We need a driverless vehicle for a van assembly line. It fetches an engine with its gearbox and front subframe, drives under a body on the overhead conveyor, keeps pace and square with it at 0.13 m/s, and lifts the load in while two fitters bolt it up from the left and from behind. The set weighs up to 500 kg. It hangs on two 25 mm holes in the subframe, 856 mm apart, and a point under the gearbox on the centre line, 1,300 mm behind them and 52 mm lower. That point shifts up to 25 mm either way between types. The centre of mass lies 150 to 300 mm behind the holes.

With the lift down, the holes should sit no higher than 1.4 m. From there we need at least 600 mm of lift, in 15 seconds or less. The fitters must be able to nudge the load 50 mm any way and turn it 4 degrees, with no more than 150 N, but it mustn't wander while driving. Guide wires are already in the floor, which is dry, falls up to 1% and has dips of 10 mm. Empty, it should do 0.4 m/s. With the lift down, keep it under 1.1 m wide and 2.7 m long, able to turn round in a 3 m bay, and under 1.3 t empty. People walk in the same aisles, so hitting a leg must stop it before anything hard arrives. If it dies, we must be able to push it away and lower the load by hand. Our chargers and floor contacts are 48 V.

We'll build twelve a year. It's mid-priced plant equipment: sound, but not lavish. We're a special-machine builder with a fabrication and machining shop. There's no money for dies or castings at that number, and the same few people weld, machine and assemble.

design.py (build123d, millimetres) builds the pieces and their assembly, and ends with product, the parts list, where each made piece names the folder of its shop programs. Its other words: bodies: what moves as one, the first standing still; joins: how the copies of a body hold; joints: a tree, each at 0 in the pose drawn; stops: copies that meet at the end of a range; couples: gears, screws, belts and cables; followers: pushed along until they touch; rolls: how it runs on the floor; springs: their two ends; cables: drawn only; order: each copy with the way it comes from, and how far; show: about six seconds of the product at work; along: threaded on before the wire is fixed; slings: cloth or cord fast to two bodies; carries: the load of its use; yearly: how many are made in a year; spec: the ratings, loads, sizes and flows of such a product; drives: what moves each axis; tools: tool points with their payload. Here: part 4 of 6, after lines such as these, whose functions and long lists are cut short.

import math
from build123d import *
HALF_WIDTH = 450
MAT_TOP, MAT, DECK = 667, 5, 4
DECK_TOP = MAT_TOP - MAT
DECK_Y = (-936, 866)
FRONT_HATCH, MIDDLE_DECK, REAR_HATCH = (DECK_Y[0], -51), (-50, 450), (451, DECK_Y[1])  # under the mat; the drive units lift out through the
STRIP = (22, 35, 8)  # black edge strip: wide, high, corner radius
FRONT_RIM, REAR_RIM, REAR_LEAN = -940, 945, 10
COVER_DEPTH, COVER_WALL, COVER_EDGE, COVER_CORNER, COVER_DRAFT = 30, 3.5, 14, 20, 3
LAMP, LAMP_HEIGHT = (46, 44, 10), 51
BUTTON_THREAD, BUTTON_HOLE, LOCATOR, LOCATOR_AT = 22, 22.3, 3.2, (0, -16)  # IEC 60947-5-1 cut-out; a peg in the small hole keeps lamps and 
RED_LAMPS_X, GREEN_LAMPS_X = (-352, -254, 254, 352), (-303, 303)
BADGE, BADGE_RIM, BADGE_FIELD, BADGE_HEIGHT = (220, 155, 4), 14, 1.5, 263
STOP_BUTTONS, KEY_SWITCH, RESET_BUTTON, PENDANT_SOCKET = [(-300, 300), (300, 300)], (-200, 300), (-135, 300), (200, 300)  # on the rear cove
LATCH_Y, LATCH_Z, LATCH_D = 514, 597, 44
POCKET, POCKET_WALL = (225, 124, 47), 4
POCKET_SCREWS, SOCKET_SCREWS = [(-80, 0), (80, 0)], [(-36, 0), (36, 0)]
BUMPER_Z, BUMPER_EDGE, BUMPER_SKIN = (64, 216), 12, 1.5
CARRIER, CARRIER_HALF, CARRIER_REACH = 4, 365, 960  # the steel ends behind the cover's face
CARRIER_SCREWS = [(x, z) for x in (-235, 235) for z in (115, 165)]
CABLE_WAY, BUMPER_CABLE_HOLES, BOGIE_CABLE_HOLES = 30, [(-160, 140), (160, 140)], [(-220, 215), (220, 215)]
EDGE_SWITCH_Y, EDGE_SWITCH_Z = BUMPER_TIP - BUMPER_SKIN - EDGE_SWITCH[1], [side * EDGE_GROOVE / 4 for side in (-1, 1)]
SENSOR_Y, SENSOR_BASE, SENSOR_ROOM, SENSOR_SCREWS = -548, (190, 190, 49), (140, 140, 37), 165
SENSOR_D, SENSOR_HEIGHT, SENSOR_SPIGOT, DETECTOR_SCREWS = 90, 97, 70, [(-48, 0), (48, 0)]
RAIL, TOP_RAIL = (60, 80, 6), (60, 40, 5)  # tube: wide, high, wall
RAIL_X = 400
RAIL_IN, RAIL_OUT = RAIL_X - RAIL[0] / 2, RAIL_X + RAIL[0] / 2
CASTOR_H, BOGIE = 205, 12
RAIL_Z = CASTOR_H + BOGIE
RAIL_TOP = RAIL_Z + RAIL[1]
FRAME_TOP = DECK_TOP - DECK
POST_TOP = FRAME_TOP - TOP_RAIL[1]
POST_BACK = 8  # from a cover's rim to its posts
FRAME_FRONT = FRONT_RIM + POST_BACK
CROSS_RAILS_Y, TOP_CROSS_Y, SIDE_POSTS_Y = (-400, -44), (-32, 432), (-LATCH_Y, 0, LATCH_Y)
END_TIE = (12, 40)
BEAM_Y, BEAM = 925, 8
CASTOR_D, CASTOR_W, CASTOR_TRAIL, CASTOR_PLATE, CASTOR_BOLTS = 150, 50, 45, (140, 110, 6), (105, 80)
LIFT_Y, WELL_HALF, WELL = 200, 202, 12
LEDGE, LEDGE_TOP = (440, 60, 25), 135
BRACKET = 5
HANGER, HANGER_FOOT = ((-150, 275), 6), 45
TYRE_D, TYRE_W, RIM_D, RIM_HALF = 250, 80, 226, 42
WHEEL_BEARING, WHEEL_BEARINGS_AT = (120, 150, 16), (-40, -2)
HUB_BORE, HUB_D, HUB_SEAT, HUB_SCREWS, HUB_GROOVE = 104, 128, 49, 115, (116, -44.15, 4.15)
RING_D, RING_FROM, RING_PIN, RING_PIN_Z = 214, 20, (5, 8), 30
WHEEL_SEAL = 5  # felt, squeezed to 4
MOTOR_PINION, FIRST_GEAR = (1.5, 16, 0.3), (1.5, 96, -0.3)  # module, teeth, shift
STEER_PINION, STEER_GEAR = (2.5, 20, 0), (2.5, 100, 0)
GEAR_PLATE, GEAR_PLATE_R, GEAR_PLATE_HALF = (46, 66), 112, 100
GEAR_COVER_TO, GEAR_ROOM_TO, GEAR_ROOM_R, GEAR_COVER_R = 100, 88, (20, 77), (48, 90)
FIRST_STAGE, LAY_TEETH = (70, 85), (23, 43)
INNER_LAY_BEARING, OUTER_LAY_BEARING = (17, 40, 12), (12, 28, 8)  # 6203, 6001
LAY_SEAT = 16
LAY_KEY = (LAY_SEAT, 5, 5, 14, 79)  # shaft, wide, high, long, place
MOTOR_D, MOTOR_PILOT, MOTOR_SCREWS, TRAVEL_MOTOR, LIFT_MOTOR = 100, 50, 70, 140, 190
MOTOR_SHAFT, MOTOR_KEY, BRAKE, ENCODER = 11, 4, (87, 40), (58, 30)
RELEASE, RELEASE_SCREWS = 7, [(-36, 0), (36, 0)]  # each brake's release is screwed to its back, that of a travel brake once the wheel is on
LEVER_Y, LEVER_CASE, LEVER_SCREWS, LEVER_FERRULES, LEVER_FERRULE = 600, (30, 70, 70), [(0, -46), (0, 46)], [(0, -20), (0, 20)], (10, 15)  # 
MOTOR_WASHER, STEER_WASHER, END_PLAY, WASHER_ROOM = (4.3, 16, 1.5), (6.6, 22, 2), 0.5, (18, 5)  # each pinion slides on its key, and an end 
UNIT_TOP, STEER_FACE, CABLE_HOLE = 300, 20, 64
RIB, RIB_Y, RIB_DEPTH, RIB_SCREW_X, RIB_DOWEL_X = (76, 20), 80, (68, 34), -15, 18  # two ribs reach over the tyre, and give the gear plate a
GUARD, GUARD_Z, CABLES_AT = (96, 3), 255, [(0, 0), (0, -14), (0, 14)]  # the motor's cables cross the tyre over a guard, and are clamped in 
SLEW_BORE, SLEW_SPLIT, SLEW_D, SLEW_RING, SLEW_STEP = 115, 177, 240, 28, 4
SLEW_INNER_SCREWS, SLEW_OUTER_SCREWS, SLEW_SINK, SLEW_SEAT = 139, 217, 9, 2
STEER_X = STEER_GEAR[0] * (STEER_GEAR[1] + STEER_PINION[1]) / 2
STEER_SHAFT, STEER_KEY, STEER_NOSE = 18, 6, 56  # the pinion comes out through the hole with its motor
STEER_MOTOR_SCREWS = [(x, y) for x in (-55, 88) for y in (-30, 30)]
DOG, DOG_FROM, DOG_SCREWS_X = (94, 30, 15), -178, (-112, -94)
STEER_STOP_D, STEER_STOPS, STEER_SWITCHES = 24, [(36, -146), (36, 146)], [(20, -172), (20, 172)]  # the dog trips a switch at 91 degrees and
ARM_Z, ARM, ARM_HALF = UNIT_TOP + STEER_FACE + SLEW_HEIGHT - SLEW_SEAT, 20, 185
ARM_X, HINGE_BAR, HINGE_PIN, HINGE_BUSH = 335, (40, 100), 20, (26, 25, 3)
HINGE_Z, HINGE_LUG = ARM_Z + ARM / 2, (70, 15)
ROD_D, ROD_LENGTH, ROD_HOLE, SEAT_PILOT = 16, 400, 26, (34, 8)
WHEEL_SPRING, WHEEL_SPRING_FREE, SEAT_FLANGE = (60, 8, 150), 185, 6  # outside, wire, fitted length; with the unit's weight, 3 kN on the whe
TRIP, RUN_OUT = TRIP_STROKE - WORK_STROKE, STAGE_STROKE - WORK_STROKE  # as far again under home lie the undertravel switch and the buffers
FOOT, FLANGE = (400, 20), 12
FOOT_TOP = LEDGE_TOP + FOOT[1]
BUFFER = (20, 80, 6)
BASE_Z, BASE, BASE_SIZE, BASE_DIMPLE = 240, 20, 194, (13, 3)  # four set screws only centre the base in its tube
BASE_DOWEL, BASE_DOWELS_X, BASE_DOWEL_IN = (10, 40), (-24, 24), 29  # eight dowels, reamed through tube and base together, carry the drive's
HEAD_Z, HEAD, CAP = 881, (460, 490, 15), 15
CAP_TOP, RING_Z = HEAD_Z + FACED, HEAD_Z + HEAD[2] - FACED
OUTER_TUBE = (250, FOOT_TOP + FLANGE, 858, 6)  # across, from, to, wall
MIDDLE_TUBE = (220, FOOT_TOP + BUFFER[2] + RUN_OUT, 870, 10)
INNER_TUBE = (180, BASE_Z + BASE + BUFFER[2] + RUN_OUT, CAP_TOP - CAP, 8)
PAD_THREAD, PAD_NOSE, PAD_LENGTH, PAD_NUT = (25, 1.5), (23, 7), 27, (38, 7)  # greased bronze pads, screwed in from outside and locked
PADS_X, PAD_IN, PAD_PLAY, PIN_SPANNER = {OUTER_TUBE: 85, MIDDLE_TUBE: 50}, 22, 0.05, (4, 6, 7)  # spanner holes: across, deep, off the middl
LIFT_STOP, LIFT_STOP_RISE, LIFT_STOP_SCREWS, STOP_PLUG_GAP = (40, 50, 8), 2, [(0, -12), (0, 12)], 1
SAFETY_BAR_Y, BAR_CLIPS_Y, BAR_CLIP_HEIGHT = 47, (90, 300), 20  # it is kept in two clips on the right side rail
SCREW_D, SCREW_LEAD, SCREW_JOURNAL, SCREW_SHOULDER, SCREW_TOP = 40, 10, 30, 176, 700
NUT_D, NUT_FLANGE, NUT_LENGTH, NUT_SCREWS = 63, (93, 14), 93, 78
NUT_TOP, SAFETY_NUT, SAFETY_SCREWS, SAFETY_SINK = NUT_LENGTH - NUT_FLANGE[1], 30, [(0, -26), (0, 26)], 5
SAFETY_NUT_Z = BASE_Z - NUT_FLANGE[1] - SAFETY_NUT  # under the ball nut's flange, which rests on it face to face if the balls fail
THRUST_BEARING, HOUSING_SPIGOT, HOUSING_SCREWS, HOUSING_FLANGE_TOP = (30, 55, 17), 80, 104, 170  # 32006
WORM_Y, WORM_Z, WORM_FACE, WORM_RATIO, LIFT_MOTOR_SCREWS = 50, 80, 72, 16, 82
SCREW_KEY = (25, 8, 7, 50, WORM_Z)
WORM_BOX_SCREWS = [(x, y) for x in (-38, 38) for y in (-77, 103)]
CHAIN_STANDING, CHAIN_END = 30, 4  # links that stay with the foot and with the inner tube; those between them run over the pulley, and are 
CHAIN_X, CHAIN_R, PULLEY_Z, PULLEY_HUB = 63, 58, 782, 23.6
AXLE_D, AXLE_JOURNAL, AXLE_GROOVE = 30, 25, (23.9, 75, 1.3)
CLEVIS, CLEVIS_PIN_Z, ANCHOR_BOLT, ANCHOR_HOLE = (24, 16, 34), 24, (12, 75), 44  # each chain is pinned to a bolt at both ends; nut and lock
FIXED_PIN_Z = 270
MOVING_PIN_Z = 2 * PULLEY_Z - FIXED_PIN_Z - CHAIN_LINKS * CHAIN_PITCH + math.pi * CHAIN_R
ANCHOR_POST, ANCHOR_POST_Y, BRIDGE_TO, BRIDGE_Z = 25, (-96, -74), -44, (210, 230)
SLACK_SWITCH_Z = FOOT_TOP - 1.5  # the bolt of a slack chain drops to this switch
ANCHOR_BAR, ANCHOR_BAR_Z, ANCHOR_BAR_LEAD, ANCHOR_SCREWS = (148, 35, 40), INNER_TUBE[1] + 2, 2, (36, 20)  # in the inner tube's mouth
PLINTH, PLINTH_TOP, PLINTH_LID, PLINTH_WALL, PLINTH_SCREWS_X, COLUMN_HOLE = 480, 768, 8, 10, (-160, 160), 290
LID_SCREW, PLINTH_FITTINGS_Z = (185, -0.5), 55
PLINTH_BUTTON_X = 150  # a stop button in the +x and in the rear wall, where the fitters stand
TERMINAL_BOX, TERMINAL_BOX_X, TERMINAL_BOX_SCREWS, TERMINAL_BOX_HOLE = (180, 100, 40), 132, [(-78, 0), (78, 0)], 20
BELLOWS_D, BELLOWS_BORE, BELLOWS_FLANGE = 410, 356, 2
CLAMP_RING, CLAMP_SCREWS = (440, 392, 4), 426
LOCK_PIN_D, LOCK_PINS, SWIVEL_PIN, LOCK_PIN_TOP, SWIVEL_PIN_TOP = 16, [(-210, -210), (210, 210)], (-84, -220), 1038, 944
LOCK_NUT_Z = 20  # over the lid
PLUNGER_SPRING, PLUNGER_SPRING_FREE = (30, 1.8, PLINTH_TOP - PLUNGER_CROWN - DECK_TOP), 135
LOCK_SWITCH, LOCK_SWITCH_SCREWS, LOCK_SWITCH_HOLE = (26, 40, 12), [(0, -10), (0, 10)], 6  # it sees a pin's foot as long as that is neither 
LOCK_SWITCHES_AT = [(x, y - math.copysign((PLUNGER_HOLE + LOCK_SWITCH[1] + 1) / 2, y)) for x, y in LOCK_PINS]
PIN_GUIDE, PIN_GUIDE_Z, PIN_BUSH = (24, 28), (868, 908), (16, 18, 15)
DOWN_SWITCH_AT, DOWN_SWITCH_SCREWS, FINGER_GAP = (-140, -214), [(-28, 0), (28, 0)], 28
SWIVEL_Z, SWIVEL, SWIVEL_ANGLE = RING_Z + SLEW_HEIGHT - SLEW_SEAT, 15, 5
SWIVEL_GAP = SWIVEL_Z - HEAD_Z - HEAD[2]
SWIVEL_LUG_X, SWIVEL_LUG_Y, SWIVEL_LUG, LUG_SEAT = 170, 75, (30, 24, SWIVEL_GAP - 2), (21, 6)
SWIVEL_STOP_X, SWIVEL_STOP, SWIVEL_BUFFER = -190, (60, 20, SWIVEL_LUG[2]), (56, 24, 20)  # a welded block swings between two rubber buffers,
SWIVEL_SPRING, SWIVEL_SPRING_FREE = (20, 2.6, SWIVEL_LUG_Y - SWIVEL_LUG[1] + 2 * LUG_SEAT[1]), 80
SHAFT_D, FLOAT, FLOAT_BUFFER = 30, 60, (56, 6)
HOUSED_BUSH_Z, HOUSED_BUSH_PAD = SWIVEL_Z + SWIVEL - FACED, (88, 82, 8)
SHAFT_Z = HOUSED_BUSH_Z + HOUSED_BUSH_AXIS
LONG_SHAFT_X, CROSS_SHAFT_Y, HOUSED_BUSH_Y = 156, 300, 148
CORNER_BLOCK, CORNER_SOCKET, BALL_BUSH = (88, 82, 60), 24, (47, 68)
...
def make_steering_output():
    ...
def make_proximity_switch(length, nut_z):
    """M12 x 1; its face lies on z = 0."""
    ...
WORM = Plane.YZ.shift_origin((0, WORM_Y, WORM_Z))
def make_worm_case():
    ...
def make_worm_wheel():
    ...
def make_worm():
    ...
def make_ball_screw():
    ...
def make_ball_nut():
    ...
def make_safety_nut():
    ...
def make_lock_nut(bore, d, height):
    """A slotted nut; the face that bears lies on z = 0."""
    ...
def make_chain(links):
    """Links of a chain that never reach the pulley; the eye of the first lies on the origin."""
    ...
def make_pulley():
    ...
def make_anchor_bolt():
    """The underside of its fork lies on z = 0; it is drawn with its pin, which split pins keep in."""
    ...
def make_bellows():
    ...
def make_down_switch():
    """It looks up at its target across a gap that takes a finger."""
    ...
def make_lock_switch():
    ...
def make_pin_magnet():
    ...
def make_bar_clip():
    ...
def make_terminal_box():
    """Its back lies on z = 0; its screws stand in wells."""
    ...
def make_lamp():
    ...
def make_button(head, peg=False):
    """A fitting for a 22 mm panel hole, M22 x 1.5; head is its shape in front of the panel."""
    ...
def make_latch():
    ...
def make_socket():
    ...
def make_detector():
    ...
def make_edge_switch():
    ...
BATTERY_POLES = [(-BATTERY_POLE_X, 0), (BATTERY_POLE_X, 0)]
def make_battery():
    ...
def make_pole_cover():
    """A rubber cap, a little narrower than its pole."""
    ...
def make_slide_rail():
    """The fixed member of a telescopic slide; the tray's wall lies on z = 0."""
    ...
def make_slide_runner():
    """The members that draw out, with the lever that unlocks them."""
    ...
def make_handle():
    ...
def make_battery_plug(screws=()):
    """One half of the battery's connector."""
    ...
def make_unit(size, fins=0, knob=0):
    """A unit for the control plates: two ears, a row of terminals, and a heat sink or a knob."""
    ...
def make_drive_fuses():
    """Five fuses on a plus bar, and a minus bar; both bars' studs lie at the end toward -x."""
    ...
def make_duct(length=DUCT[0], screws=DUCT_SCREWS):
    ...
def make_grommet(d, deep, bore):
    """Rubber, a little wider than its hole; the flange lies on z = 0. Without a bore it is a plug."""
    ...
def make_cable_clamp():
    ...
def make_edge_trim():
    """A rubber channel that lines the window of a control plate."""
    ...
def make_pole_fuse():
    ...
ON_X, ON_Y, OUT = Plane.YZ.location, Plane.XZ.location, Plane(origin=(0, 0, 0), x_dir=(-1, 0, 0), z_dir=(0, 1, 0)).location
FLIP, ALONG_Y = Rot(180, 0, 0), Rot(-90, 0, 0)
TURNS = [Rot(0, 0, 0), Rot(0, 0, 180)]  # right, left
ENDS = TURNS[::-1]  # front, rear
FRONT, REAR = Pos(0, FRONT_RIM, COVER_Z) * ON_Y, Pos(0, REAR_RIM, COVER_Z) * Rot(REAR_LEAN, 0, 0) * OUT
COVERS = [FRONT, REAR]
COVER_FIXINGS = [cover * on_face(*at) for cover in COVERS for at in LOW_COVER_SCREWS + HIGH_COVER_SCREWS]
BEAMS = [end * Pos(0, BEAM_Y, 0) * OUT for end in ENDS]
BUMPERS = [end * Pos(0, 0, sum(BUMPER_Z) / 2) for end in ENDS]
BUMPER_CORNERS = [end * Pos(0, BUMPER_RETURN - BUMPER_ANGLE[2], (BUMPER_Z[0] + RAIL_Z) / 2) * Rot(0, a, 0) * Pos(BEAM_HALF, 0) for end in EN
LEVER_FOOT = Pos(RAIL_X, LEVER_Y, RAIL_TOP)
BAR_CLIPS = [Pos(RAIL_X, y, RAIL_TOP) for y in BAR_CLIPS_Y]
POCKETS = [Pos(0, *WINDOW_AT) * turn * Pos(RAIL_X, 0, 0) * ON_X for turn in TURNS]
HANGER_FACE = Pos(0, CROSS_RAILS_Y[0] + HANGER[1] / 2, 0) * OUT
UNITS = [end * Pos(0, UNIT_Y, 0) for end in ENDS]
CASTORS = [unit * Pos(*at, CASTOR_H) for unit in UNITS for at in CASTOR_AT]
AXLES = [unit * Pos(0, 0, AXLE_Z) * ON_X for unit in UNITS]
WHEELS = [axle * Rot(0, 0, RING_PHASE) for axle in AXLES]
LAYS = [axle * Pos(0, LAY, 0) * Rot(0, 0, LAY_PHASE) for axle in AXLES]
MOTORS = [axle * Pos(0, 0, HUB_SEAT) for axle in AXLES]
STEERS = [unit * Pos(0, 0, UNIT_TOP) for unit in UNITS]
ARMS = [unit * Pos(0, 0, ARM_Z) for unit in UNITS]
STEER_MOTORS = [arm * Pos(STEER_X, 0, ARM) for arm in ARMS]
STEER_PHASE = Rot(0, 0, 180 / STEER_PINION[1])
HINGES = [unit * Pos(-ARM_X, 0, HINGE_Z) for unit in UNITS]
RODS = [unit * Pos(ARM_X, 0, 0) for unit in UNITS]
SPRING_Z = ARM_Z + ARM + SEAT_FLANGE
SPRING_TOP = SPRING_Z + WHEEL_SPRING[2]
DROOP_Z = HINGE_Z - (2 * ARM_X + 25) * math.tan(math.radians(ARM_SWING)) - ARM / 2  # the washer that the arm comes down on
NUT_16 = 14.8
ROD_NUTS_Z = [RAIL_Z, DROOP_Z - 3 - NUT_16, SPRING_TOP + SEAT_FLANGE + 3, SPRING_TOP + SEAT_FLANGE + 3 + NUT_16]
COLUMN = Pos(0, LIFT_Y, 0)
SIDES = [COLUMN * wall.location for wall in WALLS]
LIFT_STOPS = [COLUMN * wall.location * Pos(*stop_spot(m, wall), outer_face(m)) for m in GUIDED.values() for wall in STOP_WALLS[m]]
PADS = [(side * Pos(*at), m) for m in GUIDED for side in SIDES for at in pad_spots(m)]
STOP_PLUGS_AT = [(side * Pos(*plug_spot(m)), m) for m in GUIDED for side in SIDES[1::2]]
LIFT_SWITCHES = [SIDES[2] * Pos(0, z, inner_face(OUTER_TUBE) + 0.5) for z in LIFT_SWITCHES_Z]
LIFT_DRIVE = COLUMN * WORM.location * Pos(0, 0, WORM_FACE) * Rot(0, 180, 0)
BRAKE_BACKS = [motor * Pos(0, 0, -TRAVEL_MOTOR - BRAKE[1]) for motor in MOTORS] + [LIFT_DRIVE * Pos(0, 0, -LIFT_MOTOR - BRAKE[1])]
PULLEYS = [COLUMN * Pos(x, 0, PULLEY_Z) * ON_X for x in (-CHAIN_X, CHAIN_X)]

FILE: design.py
ANCHORS = [COLUMN * Pos(*at, z - CLEVIS_PIN_Z) for spots, z in ((FIXED_ANCHORS, FIXED_PIN_Z), (MOVING_ANCHORS, MOVING_PIN_Z)) for at in spots]
NUT_12, THIN_NUT_12 = 10.8, 6
ANCHOR_SEATS = [COLUMN * Pos(*at, z) * FLIP for spots, z in ((FIXED_ANCHORS, BRIDGE_Z[0]), (MOVING_ANCHORS, ANCHOR_BAR_Z)) for at in spots]
PLINTH_SIDES = [COLUMN * wall * Pos(0, 0, DECK_TOP) for wall in PLINTH_WALLS]  # rear, +x, front, -x
PLINTH_BUTTONS = [side * Pos(PLINTH_BUTTON_X, PLINTH_WALL / 2, PLINTH_FITTINGS_Z) * OUT for side in PLINTH_SIDES[:2]]
TERMINAL_BOX_BACK = PLINTH_SIDES[2] * Pos(TERMINAL_BOX_X, PLINTH_WALL / 2, PLINTH_FITTINGS_Z) * OUT
THRUSTS = [COLUMN * Pos(0, 0, LOWER_THRUST_TOP) * FLIP, COLUMN * Pos(0, 0, SCREW_SHOULDER - THRUST_BEARING[2])]
HEAD_TOP = HEAD_Z + HEAD[2]
SWIVEL_ENDS = [(COLUMN * Rot(0, 0, -side * SWIVEL_ANGLE) * Pos(SWIVEL_STOP_X, 0, HEAD_TOP), side) for side in (1, -1)]  # where the swivel's block ends its swing
SWIVEL_STOP_PITCH = SWIVEL_STOP[1] + SWIVEL_BUFFER[2]
SWIVEL_SPRINGS = [COLUMN * Pos(SWIVEL_LUG_X, 0, HEAD_TOP + SWIVEL_GAP / 2) * way for way in (ON_Y, OUT)]
SHAFTS = COLUMN * Pos(0, 0, SHAFT_Z)
CORNERS = [SHAFTS * end * Pos(x, CROSS_SHAFT_Y, 0) for end in ENDS for x in (-LONG_SHAFT_X, LONG_SHAFT_X)]
SHAFT_ENDS = [SHAFTS * Pos(0, y, 0) * turn for y in (-CROSS_SHAFT_Y, CROSS_SHAFT_Y) for turn in TURNS]
BALL_BUSHES = [corner * Rot(0, 90, 0) for corner in CORNERS] + [SHAFTS * Pos(*at) * ALONG_Y for at in HOUSED_BUSHES]
COLLARS = [SHAFTS * Pos(LONG_SHAFT_X, 0, 0) * ALONG_Y, SHAFTS * Pos(0, CROSS_SHAFT_Y, 0) * Rot(0, 0, -90) * ALONG_Y]
CAGES = [collar * way for collar in COLLARS for way in (FLIP, Location())]  # from each collar toward a bush
GATE_BAR_TOP = SHAFTS * Pos(0, CROSS_SHAFT_Y, CORNER_BOTTOM)
GATES = [COLUMN * Pos(LONG_SHAFT_X, 0, SWIVEL_Z + SWIVEL) * ON_Y, GATE_BAR_TOP * ON_X]  # their knobs look to +x and to the rear, where the fitters stand
BARS = [COLUMN * Pos(0, y, BAR_Z) for y in (-CROSS_SHAFT_Y, CROSS_SHAFT_Y)]
SPINDLE_AXIS = COLUMN * Pos(0, 0, SPINDLE_Z) * ALONG_Y
TAIL_TOP = COLUMN * Pos(0, TAIL_BAR_Y[1] + TAIL_SOCKET / 2, TAIL_SOCKET_Z[1])
SENSOR = Pos(0, SENSOR_Y, DECK_TOP)
BATTERY_TRAY = Pos(0, TRAY_Y, RAIL_TOP + TRAY_LIFT)
SLIDES = [BATTERY_TRAY * Pos(0, side * TRAY[1] / 2, SLIDE_Z) * Rot(-90 * side, 0, 0) for side in (-1, 1)]
TRAY_FRONT = BATTERY_TRAY * Pos(TRAY_END_X + TRAY_END, 0, TRAY_SHEET) * ON_X
POLE_SPOTS = [at for battery in BATTERIES_AT for at in shifted(BATTERY_POLES, battery)]
POWER, LOGIC = [Pos(0, LATCH_Y / 2, PLATE_Z) * turn * Pos(PLATE_X, 0, 0) * ON_X for turn in TURNS]
PLATES = [POWER, LOGIC]
DUCT_Z = POST_TOP + TOP_RAIL[1] / 2
WINGS = [plate * Pos(side * PLATE[0] / 2, 0, RAIL_X - PLATE_X) * Rot(0, -90 * side, 0) for side in (-1, 1) for plate in PLATES]
SIDE_DUCTS = [Pos(0, SIDE_DUCT_Y, DUCT_Z) * turn * Pos(-RAIL_IN, 0, 0) * ON_X for turn in TURNS[::-1]]
FRONT_DUCT_BACK = Pos(-RAIL_X, FRONT_DUCT_Y, POST_TOP) * Rot(0, 0, 90) * FLIP


def each(places, piece, at=((0, 0),), z=0, turn=Location()):
    """A copy at each point, at height z, of each place."""
    return [place * Pos(x, y, z) * turn * piece for place in places for x, y in at]


if __name__ == "__main__":
    HERE = [Location()]
    cap, sunk, grub = make_cap_screw, make_sunk_screw, make_set_screw
    lamp, panel_nut, pad_nut = make_lamp(), make_ring(BUTTON_THREAD, 29, 5), make_lock_nut(PAD_THREAD[0], *PAD_NUT)
    slewing_places = [steer * Pos(0, 0, STEER_FACE) for steer in STEERS] + [COLUMN * Pos(0, 0, RING_Z)]
    assembly = Compound(children=[
        *each(HERE, make_side_rail(), [(RAIL_X, 0), (-RAIL_X, 0)], RAIL_Z + RAIL[1] / 2),  # Side rail
        *each(HERE, make_cross_rail(RAIL), [(0, y) for y in CROSS_RAILS_Y], RAIL_Z + RAIL[1] / 2),  # Cross rail
        *each(HERE, make_top_rail(), [(RAIL_X, 0), (-RAIL_X, 0)], POST_TOP + TOP_RAIL[1] / 2),  # Top rail
        *each(HERE, make_cross_rail(TOP_RAIL), [(0, y) for y in TOP_CROSS_Y], POST_TOP + TOP_RAIL[1] / 2),  # Top cross rail
        *each(HERE, make_end_tie(), [(0, FRAME_FRONT + END_TIE[0] / 2), (0, DECK_Y[1] - END_TIE[0] / 2)], FRAME_TOP - END_TIE[1] / 2),  # End tie
        *each(HERE, make_front_post(), [(x, FRAME_FRONT + TOP_RAIL[1] / 2) for x in (RAIL_X, -RAIL_X)], RAIL_Z),  # Front post
        *each(HERE, make_rear_post(), [(x, rear_y((RAIL_Z + POST_TOP) / 2, POST_BACK + TOP_RAIL[1] / 2)) for x in (RAIL_X, -RAIL_X)], (RAIL_Z + POST_TOP) / 2, Rot(REAR_LEAN, 0, 0)),  # Rear post
        *each(HERE, make_side_post(), [(x, y) for x in (RAIL_X, -RAIL_X) for y in SIDE_POSTS_Y], RAIL_TOP),  # Side post
        *each(UNITS, make_bogie_plate(), z=CASTOR_H),  # Bogie plate
        *each(BEAMS, make_bumper_beam(), z=-BEAM),  # Bumper beam
        *each(BUMPER_CORNERS, make_bumper_angle()),  # Bumper angle
        *each([COLUMN * end * OUT for end in ENDS], make_well_plate(), z=WELL_HALF),  # Well plate
        *each([COLUMN * end for end in ENDS], make_ledge(), z=LEDGE_TOP),  # Ledge
        *each([hinge * way for hinge in HINGES for way in (ON_Y, OUT)], make_hinge_lug(), z=HINGE_LUG_Y),  # Hinge lug
        *each(POCKETS, make_pocket_bracket(), z=-BRACKET),  # Pocket bracket
        *each([HANGER_FACE], make_hanger(), z=-HANGER[1]),  # Hanger
        *each(SLIDES, make_slide_mount(), z=SLIDE[2]),  # Slide mount
        *each(COVERS, make_turned(LOW_BOSS), LOW_COVER_SCREWS, -POST_BACK),  # Low cover boss
        *each([cover * on_face(*at, COVER_WALL) for cover in COVERS for at in HIGH_COVER_SCREWS], make_turned(HIGH_BOSS), turn=FLIP),  # High cover boss
        *each([turn * ON_X for turn in TURNS], make_turned(LATCH_BOSS), LATCHES, RAIL_OUT),  # Latch boss
        *each(HERE, cap(6, 8), [(x, y) for x in (RAIL_X, -RAIL_X) for y in PEGS_Y], RAIL_TOP),  # Panel peg

        *each(CASTORS, make_castor_plate()),  # Castor plate
        *each(CASTORS, make_castor_fork()),  # Castor fork
        *each(CASTORS, make_castor_wheel()),  # Castor wheel
        *each(CASTORS, cap(10, 16), corners(*CASTOR_BOLTS), -CASTOR_PLATE[2], FLIP),  # Castor screw

        *each(AXLES, make_gear_plate()),  # Gear plate
        *each([steer * Pos(0, y, 0) * ON_Y for steer in STEERS for y in (-RIB_Y, RIB_Y)], make_rib()),  # Gear plate rib
        *each(STEERS, make_ring(0, 8, 30), RIB_DOWELS, -15),  # Rib dowel
        *each(UNITS, make_cable_guard(), z=GUARD_Z),  # Cable guard
        *each(AXLES, make_hub()),  # Hub
        *each(AXLES, cap(6, 25), circle_of(HUB_SCREWS, 6), GEAR_PLATE[1] - COUNTERBORE[6][1]),  # Hub screw
        *each(MOTORS, make_stator(TRAVEL_MOTOR)),  # Travel motor stator
        *each(MOTORS, make_rotor(TRAVEL_MOTOR, MOTOR_SHAFT, MOTOR_KEY, MOTOR_SHAFT_END, 4)),  # Travel motor rotor
        *each(MOTORS, make_brake(), z=-TRAVEL_MOTOR),  # Travel brake
        *each(BRAKE_BACKS[:2], make_brake_release(by_cable=True)),  # Travel brake release
        *each(MOTORS, make_encoder(), z=-TRAVEL_MOTOR - BRAKE[1]),  # Travel encoder
        *each(AXLES, cap(6, 20), circle_of(MOTOR_SCREWS, 4), GEAR_PLATE[1] - COUNTERBORE[6][1]),  # Travel motor screw
        *each(AXLES, make_keyed_gear(MOTOR_PINION_BLANK, MOTOR_PINION, MOTOR_SHAFT, MOTOR_KEY)),  # Motor pinion
        *each(AXLES, make_ring(*MOTOR_WASHER), z=FIRST_STAGE[1] + 1),  # Motor pinion washer
        *each(AXLES, cap(4, 10), z=FIRST_STAGE[1] + 1 + MOTOR_WASHER[2]),  # Motor pinion screw
        *each(LAYS, make_lay_shaft()),  # Lay shaft
        *each(LAYS, make_key(LAY_KEY)),  # Lay key
        *each(LAYS, make_keyed_gear(FIRST_GEAR_BLANK, FIRST_GEAR, LAY_SEAT, LAY_KEY[1])),  # First gear
        *each(LAYS, make_inner_ring(*INNER_LAY_BEARING), z=GEAR_PLATE[1] - INNER_LAY_BEARING[2]),  # Plate bearing inner ring
        *each(LAYS, make_outer_ring(*INNER_LAY_BEARING), z=GEAR_PLATE[1] - INNER_LAY_BEARING[2]),  # Plate bearing outer ring
        *each(LAYS, make_inner_ring(*OUTER_LAY_BEARING), z=GEAR_ROOM_TO),  # Cover bearing inner ring
        *each(LAYS, make_outer_ring(*OUTER_LAY_BEARING), z=GEAR_ROOM_TO),  # Cover bearing outer ring
        *each(AXLES, make_gear_cover()),  # Gear cover
        *each(AXLES, make_ring(0, 6, 30), GEAR_COVER_DOWELS, GEAR_PLATE[1] - 15),  # Gear cover dowel
        *each(AXLES, cap(6, 45), GEAR_COVER_SCREWS, GEAR_COVER_TO),  # Gear cover screw
        *each(AXLES, make_ring(RING_D + 2, RIM_D - 2, WHEEL_SEAL), z=GEAR_PLATE[0] - WHEEL_SEAL),  # Wheel seal
        *each(WHEELS, make_wheel_rim()),  # Wheel rim
        *each(AXLES, make_tyre()),  # Tyre
        *each(WHEELS, make_ring_gear()),  # Ring gear
        *each([wheel * pin.location for wheel in WHEELS for pin in RING_PINS], make_ring(0, *RING_PIN), z=RING_PIN_FROM + 0.2),  # Ring pin
        *each([axle * Pos(0, 0, z) for axle in AXLES for z in WHEEL_BEARINGS_AT], make_inner_ring(*WHEEL_BEARING)),  # Wheel bearing inner ring
        *each([axle * Pos(0, 0, z) for axle in AXLES for z in WHEEL_BEARINGS_AT], make_outer_ring(*WHEEL_BEARING)),  # Wheel bearing outer ring
        *each(AXLES, make_turned(WHEEL_SPACER)),  # Wheel spacer
        *each(AXLES, make_circlip(HUB_GROOVE[0], 129, 4), z=WHEEL_BEARINGS_AT[0] - 4),  # Hub circlip
        *each(STEERS, make_steering_gear()),  # Steering gear
        *each(STEERS, cap(10, 30), HANG_SCREWS + RIB_SCREWS, STEER_FACE - COUNTERBORE[10][1]),  # Gear plate screw
        *each(STEERS, make_cable_clamp(), z=STEER_FACE + 3),  # Cable clamp
        *each(STEERS, make_dog()),  # Steering dog
        *each(STEERS, cap(8, 30), [(x, 0) for x in DOG_SCREWS_X], -DOG[2], FLIP),  # Dog screw
        *each(slewing_places, make_slewing_inner_ring()),  # Slewing inner ring
        *each(slewing_places, make_slewing_outer_ring()),  # Slewing outer ring
        *each(slewing_places[:2], cap(8, 35), circle_of(SLEW_INNER_SCREWS, 8), SLEW_RING - SLEW_SINK),  # Inner ring screw
        *each([arm * Pos(0, 0, ARM) for arm in ARMS] + [COLUMN * Pos(0, 0, SWIVEL_Z + SWIVEL)], sunk(8, 35), circle_of(SLEW_OUTER_SCREWS, 8)),  # Outer ring screw
        *each(ARMS, make_arm()),  # Suspension arm
        *each(STEER_MOTORS, make_steering_motor()),  # Steering motor
        *each(STEER_MOTORS, make_steering_output(), turn=STEER_PHASE),  # Steering motor output
        *each([motor * STEER_WORM.location for motor in STEER_MOTORS], make_encoder(), z=-158),  # Steering encoder
        *each(STEER_MOTORS, cap(8, 25), STEER_MOTOR_SCREWS, 8),  # Steering motor screw
        *each(STEERS, make_keyed_gear(STEER_PINION_BLANK, STEER_PINION, STEER_SHAFT, STEER_KEY), [(STEER_X, 0)], turn=STEER_PHASE),  # Steering pinion
        *each(STEERS, make_ring(*STEER_WASHER), [(STEER_X, 0)], -STEER_WASHER[2]),  # Steering pinion washer
        *each(STEERS, cap(6, 16), [(STEER_X, 0)], -STEER_WASHER[2], FLIP),  # Steering pinion screw
        *each(ARMS, make_turned(STEER_STOP), STEER_STOPS),  # Steering stop
        *each(ARMS, cap(12, 40), STEER_STOPS, ARM),  # Steering stop screw
        *each(STEERS, make_proximity_switch(90, ARM_Z + ARM - UNIT_TOP - 2), STEER_SWITCHES, 2),  # Steering switch
        *each(HINGES, make_hinge_bar(), turn=ON_Y),  # Hinge bar
        *each([hinge * way for hinge in HINGES for way in (ON_Y, OUT)], make_turned(BUSH), z=HINGE_BAR[1] / 2),  # Hinge bush
        *each(HINGES, make_turned(PIN), turn=ON_Y),  # Hinge pin
        *each(HINGES, grub(8, 20), [(0, side * (HINGE_LUG_Y + HINGE_LUG[1] / 2)) for side in (-1, 1)], HINGE_PIN / 2 + 20 - 0.02),  # Hinge set screw
        *each(RODS, make_ring(0, ROD_D, -ROD_LENGTH), z=CASTOR_H + ROD_LENGTH),  # Spring rod
        *each([rod * Pos(0, 0, z) for rod in RODS for z in ROD_NUTS_Z], make_nut(ROD_D, 24, NUT_16)),  # Rod nut
        *each(RODS, make_ring(ROD_D + 1, 50, 3), z=DROOP_Z - 3),  # Droop washer
        *each(RODS, make_nut(ROD_D, 24, 8), z=DROOP_Z),  # Droop lock nut
        *each(RODS, make_turned(SPRING_SEAT), z=ARM_Z + ARM),  # Lower spring seat
        *each(RODS, make_spring(*WHEEL_SPRING), z=SPRING_Z),  # Wheel spring
        *each(RODS, make_turned(UPPER_SEAT), z=SPRING_TOP + SEAT_FLANGE, turn=FLIP),  # Upper spring seat
        *each(RODS, make_ring(ROD_D + 1, 30, 3), z=SPRING_TOP + SEAT_FLANGE),  # Rod washer
        LEVER_FOOT * make_lever_case(),  # Release lever case
        LEVER_FOOT * make_release_lever(),  # Release lever
        *each([LEVER_FOOT], cap(6, 12), LEVER_SCREWS, 4),  # Release lever screw

        *each([COLUMN], make_foot(), z=LEDGE_TOP),  # Column foot
        *each([COLUMN], make_column_flange(), z=FOOT_TOP),  # Column flange
        *each([COLUMN], cap(16, 50), FOOT_BOLTS, FOOT_TOP + FLANGE),  # Foot bolt
        *each([COLUMN], make_ring(0, 12, 55), FOOT_DOWELS, FOOT_TOP + FLANGE - 55),  # Foot dowel
        COLUMN * make_member(OUTER_TUBE),  # Outer tube
        COLUMN * make_member(MIDDLE_TUBE),  # Middle tube
        COLUMN * make_member(INNER_TUBE),  # Inner tube
        *each([place * Pos(0, 0, outer_face(GUIDED[m])) for place, m in PADS], make_pad(), z=PAD_PLAY),  # Guide pad
        *each([place * Pos(0, 0, outer_face(m)) for place, m in PADS], pad_nut, turn=FLIP),  # Pad nut
        *each([place * Pos(0, 0, outer_face(GUIDED[m])) for place, m in STOP_PLUGS_AT], make_pad(), z=STOP_PLUG_GAP),  # Stop plug
        *each([place * Pos(0, 0, outer_face(m)) for place, m in STOP_PLUGS_AT], pad_nut, turn=FLIP),  # Stop plug nut
        *each(LIFT_STOPS, make_lift_stop()),  # Lift stop
        *each(LIFT_STOPS, sunk(8, 16), LIFT_STOP_SCREWS, LIFT_STOP[2]),  # Lift stop screw
        *each([COLUMN * turn * Pos((outer_face(m) + inner_face(m)) / 2, 0, m[1] - RUN_OUT - BUFFER[2]) for m in (MIDDLE_TUBE, INNER_TUBE) for turn in TURNS], make_buffer()),  # Lift buffer
        LIFT_SWITCHES[0] * make_proximity_switch(45, OUTER_TUBE[3] - 0.5),  # Low switch
        LIFT_SWITCHES[1] * make_proximity_switch(45, OUTER_TUBE[3] - 0.5),  # Overtravel switch
        LIFT_SWITCHES[2] * make_proximity_switch(45, OUTER_TUBE[3] - 0.5),  # Undertravel switch
        *each([COLUMN], make_proximity_switch(45, SLACK_SWITCH_Z - LEDGE_TOP), FIXED_ANCHORS, SLACK_SWITCH_Z, FLIP),  # Slack chain switch
        COLUMN * make_housing(),  # Bearing housing
        *each([COLUMN], sunk(8, 35), HOUSING_BOLTS, LEDGE_TOP, FLIP),  # Housing screw
        *each(THRUSTS, make_taper_inner_ring()),  # Taper bearing cone
        *each(THRUSTS, make_taper_outer_ring()),  # Taper bearing cup
        *each([COLUMN], make_ring(SCREW_D, THRUST_BEARING[1], 7), z=SCREW_SHOULDER + 2),  # Screw seal
        COLUMN * make_ball_screw(),  # Ball screw
        *each([COLUMN], make_ball_nut(), z=BASE_Z),  # Ball nut
        *each([COLUMN], make_safety_nut(), z=SAFETY_NUT_Z),  # Safety nut

        *each([COLUMN], cap(4, 35), SAFETY_SCREWS, SAFETY_NUT_Z + SAFETY_SINK, FLIP),  # Safety nut screw
        *each([COLUMN], cap(8, 30), NUT_BOLTS, BASE_Z - NUT_FLANGE[1], FLIP),  # Ball nut screw
        *each([COLUMN], make_lock_nut(SCREW_JOURNAL, 45, 9), z=LEDGE_TOP),  # Screw lock nut
        COLUMN * make_key(SCREW_KEY),  # Screw key
        COLUMN * make_worm_case(),  # Worm box
        COLUMN * make_worm_wheel(),  # Worm wheel
        COLUMN * WORM.location * TURNS[1] * make_worm(),  # Worm
        *each([COLUMN], cap(8, 30), WORM_BOX_SCREWS, LEDGE_TOP - 14, FLIP),  # Worm box screw
        LIFT_DRIVE * make_stator(LIFT_MOTOR, True),  # Lift motor stator
        LIFT_DRIVE * make_rotor(LIFT_MOTOR, 19, 6, 40, winding=True),  # Lift motor rotor
        *each([LIFT_DRIVE], make_brake(), z=-LIFT_MOTOR),  # Lift brake
        BRAKE_BACKS[2] * make_brake_release(),  # Lift brake release
        *each(BRAKE_BACKS, cap(4, 14), RELEASE_SCREWS, -RELEASE, FLIP),  # Brake release screw
        *each([LIFT_DRIVE], make_encoder(hollow=True), z=-LIFT_MOTOR - BRAKE[1]),  # Lift encoder
        *each([LIFT_DRIVE], cap(6, 20), corners(LIFT_MOTOR_SCREWS, LIFT_MOTOR_SCREWS), -10, FLIP),  # Lift motor screw
        *each([COLUMN], make_stage_base(), z=BASE_Z),  # Stage base
        *each(SIDES, grub(12, 12), [(0, BASE_Z + BASE / 2)], BASE_SIZE / 2 - BASE_DIMPLE[1] + 12 - 0.01),  # Stage base screw
        *each(SIDES, make_turned(PULL_DOWEL), BASE_DOWELS, BASE_SIZE / 2 - BASE_DOWEL_IN),  # Stage base dowel
        COLUMN * make_mast(),  # Mast
        *each([COLUMN], make_pulley_axle(), z=PULLEY_Z, turn=ON_X),  # Pulley axle
        *each(PULLEYS, make_pulley()),  # Chain pulley
        *each([COLUMN * turn * Pos(0, 0, PULLEY_Z) * ON_X for turn in TURNS[::-1]], make_circlip_ring(), z=AXLE_GROOVE[1] + 0.05),  # Pulley circlip
        *each(ANCHORS[:2], make_chain(CHAIN_STANDING), z=CLEVIS_PIN_Z, turn=ON_X),  # Lift chain
        *each(ANCHORS[2:], make_chain(CHAIN_END), z=CLEVIS_PIN_Z, turn=ON_X),  # Lift chain end
        *each([COLUMN * Pos(x, 0, 0) * ON_X for x in (-CHAIN_X, CHAIN_X)], make_anchor_post()),  # Anchor post
        *each(ANCHORS, make_anchor_bolt()),  # Anchor bolt
        *each(ANCHOR_SEATS, make_nut(ANCHOR_BOLT[0], 18, NUT_12)),  # Anchor nut
        *each([seat * Pos(0, 0, z) for seat, z in zip(ANCHOR_SEATS, 2 * [NUT_12] + 2 * [-ANCHOR_BAR[2] - THIN_NUT_12])], make_nut(ANCHOR_BOLT[0], 18, THIN_NUT_12)),  # Anchor lock nut
        COLUMN * make_anchor_bar(),  # Anchor bar
        *each(SIDES[2:3], sunk(8, 25), ANCHOR_BAR_SCREWS, outer_face(INNER_TUBE)),  # Anchor bar screw
        *each([COLUMN], make_column_cap(), z=CAP_TOP),  # Column cap
        *each([COLUMN], make_grommet(CAP_HOLE, 12, 0), z=CAP_TOP + CAP_SPIGOT),  # Column plug
        *each(HERE, make_turned(SAFETY_BAR_SECTION), [(RAIL_X, SAFETY_BAR_Y)], RAIL_TOP + BAR_CLIP_HEIGHT, ALONG_Y),  # Lift safety bar
        *each(BAR_CLIPS, make_bar_clip()),  # Bar clip
        *each(BAR_CLIPS, cap(4, 10), z=4),  # Bar clip screw

        *each(HERE, make_deck(MIDDLE_DECK), z=FRAME_TOP),  # Deck
        *each(HERE, make_deck(FRONT_HATCH), z=FRAME_TOP),  # Front hatch
        *each(HERE, make_deck(REAR_HATCH), z=FRAME_TOP),  # Rear hatch
        *each(HERE, sunk(5, 12), DECK_SCREWS, DECK_TOP),  # Deck screw
        *each(HERE, make_mat(), z=DECK_TOP),  # Mat
        *each(HERE, make_edge_strip(), [(side * (RAIL_OUT + STRIP[0] / 2), 0) for side in (1, -1)], MAT_TOP - STRIP[1] / 2),  # Edge strip
        *each(PLINTH_SIDES[:2], make_plinth_wall(button=True)),  # Plinth button wall
        PLINTH_SIDES[2] * make_plinth_wall(box=True),  # Plinth front wall
        PLINTH_SIDES[3] * make_plinth_wall(),  # Plinth wall
        *each([COLUMN], make_plinth_lid(), z=PLINTH_TOP - PLINTH_LID),  # Plinth lid
        *each([COLUMN], cap(4, 16), LID_SCREWS, PLINTH_TOP),  # Plinth lid screw
        *each([COLUMN], make_plunger_tube(), LOCK_PINS, DECK_TOP),  # Plunger tube
        *each([COLUMN], make_turned(PLUNGER), LOCK_PINS, DECK_TOP),  # Plunger
        *each([COLUMN], make_spring(*PLUNGER_SPRING), LOCK_PINS, DECK_TOP),  # Plunger spring
        *each([COLUMN], make_lock_switch(), LOCK_SWITCHES_AT, PLINTH_TOP),  # Lock switch
        *each([COLUMN], cap(4, 20), LOCK_SWITCH_HOLES, PLINTH_TOP + LOCK_SWITCH[2]),  # Lock switch screw
        TERMINAL_BOX_BACK * make_terminal_box(),  # Terminal box
        *each([TERMINAL_BOX_BACK], cap(5, 12), TERMINAL_BOX_SCREWS, 4),  # Terminal box screw
        *each(HERE, sunk(5, 12), PLINTH_SCREWS + SENSOR_FEET, FRAME_TOP, FLIP),  # Underdeck screw
        *each([COLUMN], make_bellows(), z=PLINTH_TOP),  # Bellows
        *each([COLUMN * Pos(0, 0, z) * end for z in (PLINTH_TOP + BELLOWS_FLANGE, HEAD_Z - BELLOWS_FLANGE - CLAMP_RING[2]) for end in ENDS], make_clamp_ring()),  # Clamp ring
        *each([COLUMN], cap(4, 14), CLAMP_HOLES, PLINTH_TOP - PLINTH_LID, FLIP),  # Lower clamp screw
        *each([COLUMN], cap(4, 22), CLAMP_HOLES, HEAD_TOP),  # Upper clamp screw
        *each([COLUMN], make_lock_pin(LOCK_PIN_TOP), LOCK_PINS, PIN_FOOT_Z),  # Float lock pin
        *each([COLUMN], make_lock_pin(SWIVEL_PIN_TOP), [SWIVEL_PIN], PIN_FOOT_Z),  # Swivel lock pin
        *each([COLUMN], make_nut(LOCK_PIN_D, 24, NUT_16), PIN_SPOTS, PLINTH_TOP + LOCK_NUT_Z),  # Lock pin nut
        *each([COLUMN], make_pin_magnet(), PIN_SPOTS, PLINTH_TOP),  # Pin magnet
        *each([COLUMN], make_turned(PIN_BOSS), PIN_SPOTS),  # Pin guide
        *each([COLUMN * Pos(0, 0, z) for z in (PIN_GUIDE_Z[0], PIN_GUIDE_Z[1] - PIN_BUSH[2])], make_ring(PIN_BUSH[0] + 0.03, *PIN_BUSH[1:]), PIN_SPOTS),  # Pin bush
        *each([COLUMN], make_down_switch(), [DOWN_SWITCH_AT], PLINTH_TOP),  # Down switch
        *each([COLUMN], cap(5, 12), shifted(DOWN_SWITCH_SCREWS, DOWN_SWITCH_AT), PLINTH_TOP + 4),  # Down switch screw
        *each([COLUMN], make_down_target(), [DOWN_SWITCH_AT], HEAD_Z),  # Down target
        SENSOR * make_sensor_base(),  # Sensor base
        *each([SENSOR], make_turned(SENSOR_BARREL), z=SENSOR_BASE[2]),  # Sensor barrel
        *each([SENSOR], make_ring(0, *LENS), z=SENSOR_BASE[2] + LENS_Z),  # Sensor lens
        *each([SENSOR], make_ring(0, *GLASS), z=SENSOR_BASE[2] + SENSOR_HEIGHT - 7),  # Sensor window
        *each([SENSOR], make_detector(), z=SENSOR_ROOM[2], turn=FLIP),  # Target detector
        *each([SENSOR], cap(4, 8), DETECTOR_SCREWS, SENSOR_ROOM[2] - 3, FLIP),  # Detector screw

        *each([COLUMN], make_head_plate(), z=HEAD_Z),  # Head plate
        *each([COLUMN], cap(8, 45), circle_of(SLEW_INNER_SCREWS, 8), RING_Z + SLEW_RING - SLEW_SINK),  # Head screw
        *each([end * Pos(0, side * SWIVEL_STOP_PITCH) for end, side in SWIVEL_ENDS] + [COLUMN * Pos(SWIVEL_STOP_X, 0, SWIVEL_Z) * FLIP], make_swivel_stop()),  # Swivel stop
        *each([end * Pos(0, side * SWIVEL_STOP_PITCH / 2, SWIVEL_GAP / 2) * ON_Y for end, side in SWIVEL_ENDS], make_swivel_buffer()),  # Swivel buffer
        *each([COLUMN * Pos(0, y, HEAD_TOP) for y in (-SWIVEL_LUG_Y, SWIVEL_LUG_Y)] + [COLUMN * Pos(0, 0, SWIVEL_Z) * FLIP], make_swivel_lug(), [(SWIVEL_LUG_X, 0)]),  # Swivel lug
        *each(SWIVEL_SPRINGS, make_spring(*SWIVEL_SPRING), z=SWIVEL_LUG[1] / 2 - LUG_SEAT[1]),  # Swivel spring
        *each([COLUMN], make_swivel_plate(), z=SWIVEL_Z),  # Swivel plate
        *each([COLUMN], make_bush_housing(), HOUSED_BUSHES, HOUSED_BUSH_Z),  # Bush housing
        *each([COLUMN], cap(8, 30), HOUSED_BUSH_HOLES, SWIVEL_Z, FLIP),  # Bush housing screw
        *each([SHAFTS], make_turned(LONG_SHAFT), [(-LONG_SHAFT_X, 0), (LONG_SHAFT_X, 0)], turn=ALONG_Y),  # Long shaft
        *each(CORNERS, make_corner_block()),  # Corner block
        *each(CORNERS, grub(8, 16), [(0, CORNER_SCREW_Y)], SHAFT_D / 2 + 16 - 0.01),  # Corner set screw
        *each(BALL_BUSHES, make_ring(SHAFT_D + 0.04, *BALL_BUSH), z=-BALL_BUSH[1] / 2),  # Ball bush
        *each([Pos(bush.position) for bush in BALL_BUSHES], grub(5, 6), z=BALL_BUSH[0] / 2 + 6 - 0.01),  # Ball bush screw
        *each([SHAFTS], make_turned(CROSS_SHAFT), [(0, -CROSS_SHAFT_Y), (0, CROSS_SHAFT_Y)], turn=ON_X),  # Cross shaft
        *each([corner * Pos(0, CORNER_FACE - CROSS_SHAFT_Y, 0) * ON_Y for corner in CORNERS] + [end * Pos(HOLDER_X - FLOAT_BUFFER[1], 0, 0) * ON_X for end in SHAFT_ENDS], make_float_buffer()),  # Float buffer
        *each(COLLARS, make_collar()),  # Collar
        *each(COLLARS, grub(6, 8), turn=ON_Y * Pos(0, 0, SHAFT_D / 2 + 8 - 0.01)),  # Collar set screw
        *each(CAGES, make_spring(*FLOAT_SPRING), z=COLLAR[1] / 2 + CUP[1]),  # Float spring
        *each([cage * Pos(0, 0, COLLAR[1] / 2) for cage in CAGES] + [cage * Pos(0, 0, SPRING_ROOM) * FLIP for cage in CAGES], make_turned(SPRING_CUP)),  # Spring cup
        *each(GATES, make_gate()),  # Spring gate
        *each(GATES, make_slide_clamp(), [(COLLAR[0] / 2 + CLAMP_GAP, GATE[2])], turn=ON_X),  # Slide clamp
        GATE_BAR_TOP * make_gate_bar(),  # Gate bar
        *each([GATE_BAR_TOP], cap(6, 20), GATE_BAR_HOLES, -GATE_BAR[2], FLIP),  # Gate bar screw
        *each(SHAFT_ENDS, make_holder(), [(HOLDER_X, 0)]),  # Shaft holder
        *each([SHAFTS * end * Pos(0, CROSS_SHAFT_Y) * OUT for end in ENDS], grub(8, 16), [(side * (HOLDER_X + HOLDER_SET_SCREW_X), 0) for side in (-1, 1)], SHAFT_D / 2 + 16 - 0.01),  # Holder set screw
        BARS[0] * make_bar(FRONT_BAR, (-POST_X, POST_X)),  # Front bar
        BARS[1] * make_bar(REAR_BAR),  # Rear bar
        *each(BARS, sunk(10, 60), HOLDER_HOLES, BAR[1]),  # Holder screw
        *each([COLUMN * turn for turn in TURNS], make_side_bar(), [(LOCK_PINS[1][0], 0)], BAR_Z),  # Side bar
        *each(BARS[:1], make_studded(POST), [(-POST_X, 0), (POST_X, 0)], BAR[1]),  # Post
        *each(BARS[:1], make_studded(POST_PIN), [(-POST_X, 0), (POST_X, 0)], BAR[1] + POST_HEIGHT),  # Post pin
        *each([COLUMN], make_tail_sleeve(), z=TAIL_Z),  # Tail sleeve
        *each([COLUMN * Pos(0, SLEEVE_Y[0] - GUSSET[1] / 2, z) for z in (BAR_TOP, BAR_Z - GUSSET[2])], make_tail_gusset()),  # Tail gusset
        *each([COLUMN], make_tail_bar(), z=TAIL_Z),  # Tail bar
        *each([COLUMN], make_ring(0, 10, 40), [(0, TAIL_PIN_Y)], TAIL_Z - SLEEVE[1] / 2),  # Tail stop pin
        TAIL_TOP * make_tail_socket(),  # Tail socket
        TAIL_TOP * make_studded(TAIL_REST),  # Tail rest
        *each([COLUMN], make_tail_lug(), z=SPINDLE_Z),  # Tail lug
        *each([COLUMN], make_spindle_block(), z=SPINDLE_Z),  # Spindle block
        SPINDLE_AXIS * make_turned(SPINDLE),  # Tail spindle
        SPINDLE_AXIS * make_turned(TAIL_NUT),  # Tail nut
        SPINDLE_AXIS * make_knob(),  # Tail knob
        *each([COLUMN], grub(6, 10), [(0, KNOB_SCREW_Y)], SPINDLE_Z + SPINDLE_JOURNAL / 2 + 10 - 0.03),  # Knob set screw

        *each([Pos(HALF_WIDTH, 0, 0)], make_side_panel(1)),  # Right panel
        *each([Pos(-HALF_WIDTH, 0, 0)], make_side_panel(-1)),  # Left panel
        *each(TURNS, make_panel_lug(), [(RAIL_X, y) for y in PEGS_Y], RAIL_TOP),  # Panel lug
        *each([turn * ON_X for turn in TURNS], make_latch(), LATCHES, HALF_WIDTH),  # Latch
        *each(POCKETS, make_pocket()),  # Side pocket
        *each(POCKETS, make_socket(), z=POCKET_WALL),  # Charging socket
        *each(POCKETS, cap(5, 10), POCKET_SCREWS, POCKET_WALL),  # Pocket screw
        *each(POCKETS, cap(5, 14), SOCKET_SCREWS, POCKET_WALL + 4),  # Socket screw
        FRONT * make_end_cover(0),  # Front cover
        REAR * make_end_cover(REAR_LEAN, REAR_BUTTONS),  # Rear cover
        *each(COVER_FIXINGS, make_ring(6.4, 12, 1.6)),  # Cover washer
        *each(COVER_FIXINGS, make_button_screw(6, 16), z=1.6),  # Cover screw
        *each([cover * on_face(0, BADGE_HEIGHT) for cover in COVERS], make_badge()),  # Badge
        *each(COVERS, lamp, [(x, LAMP_HEIGHT) for x in RED_LAMPS_X], COVER_DEPTH),  # Red lamp
        *each(COVERS, lamp, [(x, LAMP_HEIGHT) for x in GREEN_LAMPS_X], COVER_DEPTH),  # Green lamp
        *each([REAR * on_face(*at) for at in STOP_BUTTONS] + PLINTH_BUTTONS, make_button([(30, 8), (18, 18), (40, 26), (40, 28, 32)])),  # Stop button
        REAR * on_face(*KEY_SWITCH) * make_button([(38, 6), (20, 18)], peg=True),  # Key switch
        REAR * on_face(*RESET_BUTTON) * make_button([(30, 10), (24, 13)]),  # Reset button
        REAR * on_face(*PENDANT_SOCKET) * make_button([(30, 4), (24, 16)]),  # Pendant socket
        *each([REAR * on_face(*at, COVER_WALL) for at in REAR_BUTTONS] + [button * Pos(0, 0, -PLINTH_WALL) for button in PLINTH_BUTTONS], panel_nut, turn=FLIP),  # Button nut
        *each(BEAMS, make_bumper_carrier()),  # Bumper carrier
        *each(BEAMS, make_clinch_nut(), CARRIER_SCREWS, CARRIER),  # Carrier nut
        *each(BEAMS, cap(6, 16), CARRIER_SCREWS, -BEAM, FLIP),  # Carrier screw
        *each(BEAMS, make_bumper_board(), z=CARRIER),  # Bumper board
        *each([bumper * Pos(0, 0, z) for bumper in BUMPERS for z in EDGE_SWITCH_Z], make_edge_switch()),  # Bumper switch
        *each(BUMPERS, make_bumper_foam()),  # Bumper foam
        *each(BUMPERS, make_bumper_skin(Keep.TOP)),  # Bumper cover
        *each(BUMPERS, make_bumper_skin(Keep.BOTTOM)),  # Bumper underside
        *each(ENDS, make_bumper_flap(), z=BUMPER_Z[1]),  # Bumper flap

        BATTERY_TRAY * make_tray(),  # Battery tray
        *each([BATTERY_TRAY * turn * Pos(TRAY_END_X, 0, TRAY_SHEET) * ON_X for turn in TURNS], make_tray_end()),  # Tray end
        *each(SLIDES, make_slide_rail()),  # Slide rail
        *each(SLIDES, make_slide_runner()),  # Slide runner
        *each(SLIDES, make_button_screw(5, 10), SLIDE_SCREWS, -TRAY_SHEET, FLIP),  # Tray screw
        *each(SLIDES, cap(6, 14), SLIDE_SCREWS, SLIDE[2] + SLIDE_MOUNT[2]),  # Slide screw
        *each([TRAY_FRONT], make_handle(), [(0, HANDLE_Z)]),  # Tray handle

        *each([TRAY_FRONT], sunk(6, 16), shifted(HANDLE_FEET, (0, HANDLE_Z)), -TRAY_END, FLIP),  # Handle screw
        *each([TRAY_FRONT], make_battery_plug(BATTERY_PLUG_SCREWS), [BATTERY_PLUG_AT]),  # Battery socket
        *each([TRAY_FRONT * Pos(BATTERY_PLUG[0], 0)], make_battery_plug(), [BATTERY_PLUG_AT]),  # Battery plug
        *each([TRAY_FRONT], cap(5, 30), shifted(BATTERY_PLUG_SCREWS, BATTERY_PLUG_AT), BATTERY_PLUG[2]),  # Battery socket screw
        *each([BATTERY_TRAY], make_battery(), BATTERIES_AT, TRAY_SHEET),  # Battery
        *each([BATTERY_TRAY * face.location for at in BATTERIES_AT for face in packed_faces(*at)], make_packing()),  # Battery packing
        *each([BATTERY_TRAY], make_strap(), [(0, y) for y in STRAPS_Y], STRAP_TOP, Rot(0, 0, 90) * FLIP),  # Battery strap
        *each([BATTERY_TRAY], make_strap_pad(), [(0, y) for y in STRAPS_Y], STRAP_TOP - STRAP_SHEET),  # Strap pad
        *each([BATTERY_TRAY], make_pole_fuse(), [PLUS_POLE], POLE_TOP),  # Pole fuse
        *each([BATTERY_TRAY], make_pole_cover(), [at for at in POLE_SPOTS if at != PLUS_POLE], POLE_TOP - BATTERY_POLE[1]),  # Pole cover
        *each([BATTERY_TRAY * turn * ON_X for turn in TURNS], cap(6, 12), [(y, STRAP_SCREW_Z) for y in STRAPS_Y], STRAP_LENGTH / 2),  # Strap screw
        POWER * make_control_plate(POWER_SCREWS),  # Power plate
        LOGIC * make_control_plate(LOGIC_SCREWS, BOARD_POSTS),  # Logic plate
        *each(WINGS, make_shim(), z=-SHIM[2]),  # Plate shim
        *each(WINGS, cap(5, 12), [(0, y) for y in PLATE_SCREWS_Y], PLATE_SHEET),  # Plate screw
        *each([POWER], make_unit(AMPLIFIER, fins=8), AMPLIFIERS_AT),  # Servo amplifier
        *each([POWER], make_unit(CONTACTOR), [CONTACTOR_AT]),  # Contactor
        *each([POWER], make_unit(FUSE), [FUSE_AT]),  # Main fuse
        *each([POWER], make_unit(FUSE), [BRANCH_AT]),  # Branch fuses
        *each([POWER], make_drive_fuses(), [DRIVE_FUSES_AT]),  # Drive fuses
        *each([POWER], make_unit(ISOLATOR, knob=36), [ISOLATOR_AT]),  # Isolator
        *each([LOGIC], make_unit(CONVERTER, fins=7), [CONVERTER_AT]),  # Converter
        *each([LOGIC], make_unit(RADIO, knob=10), [RADIO_AT]),  # Radio
        *each([LOGIC], make_unit(HORN, knob=24), [HORN_AT]),  # Horn
        *each([LOGIC], make_unit(SAFETY_RELAY), [SAFETY_RELAY_AT]),  # Safety relay
        *each([plate * Pos(*at) for plate, screws in ((POWER, POWER_SCREWS), (LOGIC, LOGIC_SCREWS)) for at in screws], cap(4, 8), z=3),  # Unit screw
        *each(PLATES, make_edge_trim(), [(0, PLATE_WINDOW_Y)]),  # Edge trim
        *each([unit * Pos(*at, RAIL_Z) for unit in UNITS for at in BOGIE_CABLE_HOLES] + [beam * Pos(*at, -BEAM) * FLIP for beam in BEAMS for at in BUMPER_CABLE_HOLES], make_grommet(CABLE_WAY, BOGIE, CABLE_WAY - 6)),  # Grommet
        *each(PLATES, make_duct(), [(0, DUCT_Y)]),  # Cable duct
        *each(PLATES, cap(4, 8), shifted(DUCT_SCREWS, (0, DUCT_Y)), 2),  # Duct screw
        *each(SIDE_DUCTS, make_duct()),  # Side duct
        *each(SIDE_DUCTS, cap(4, 8), DUCT_SCREWS, 2),  # Side duct screw
        FRONT_DUCT_BACK * make_duct(FRONT_DUCT, FRONT_DUCT_SCREWS),  # Front duct
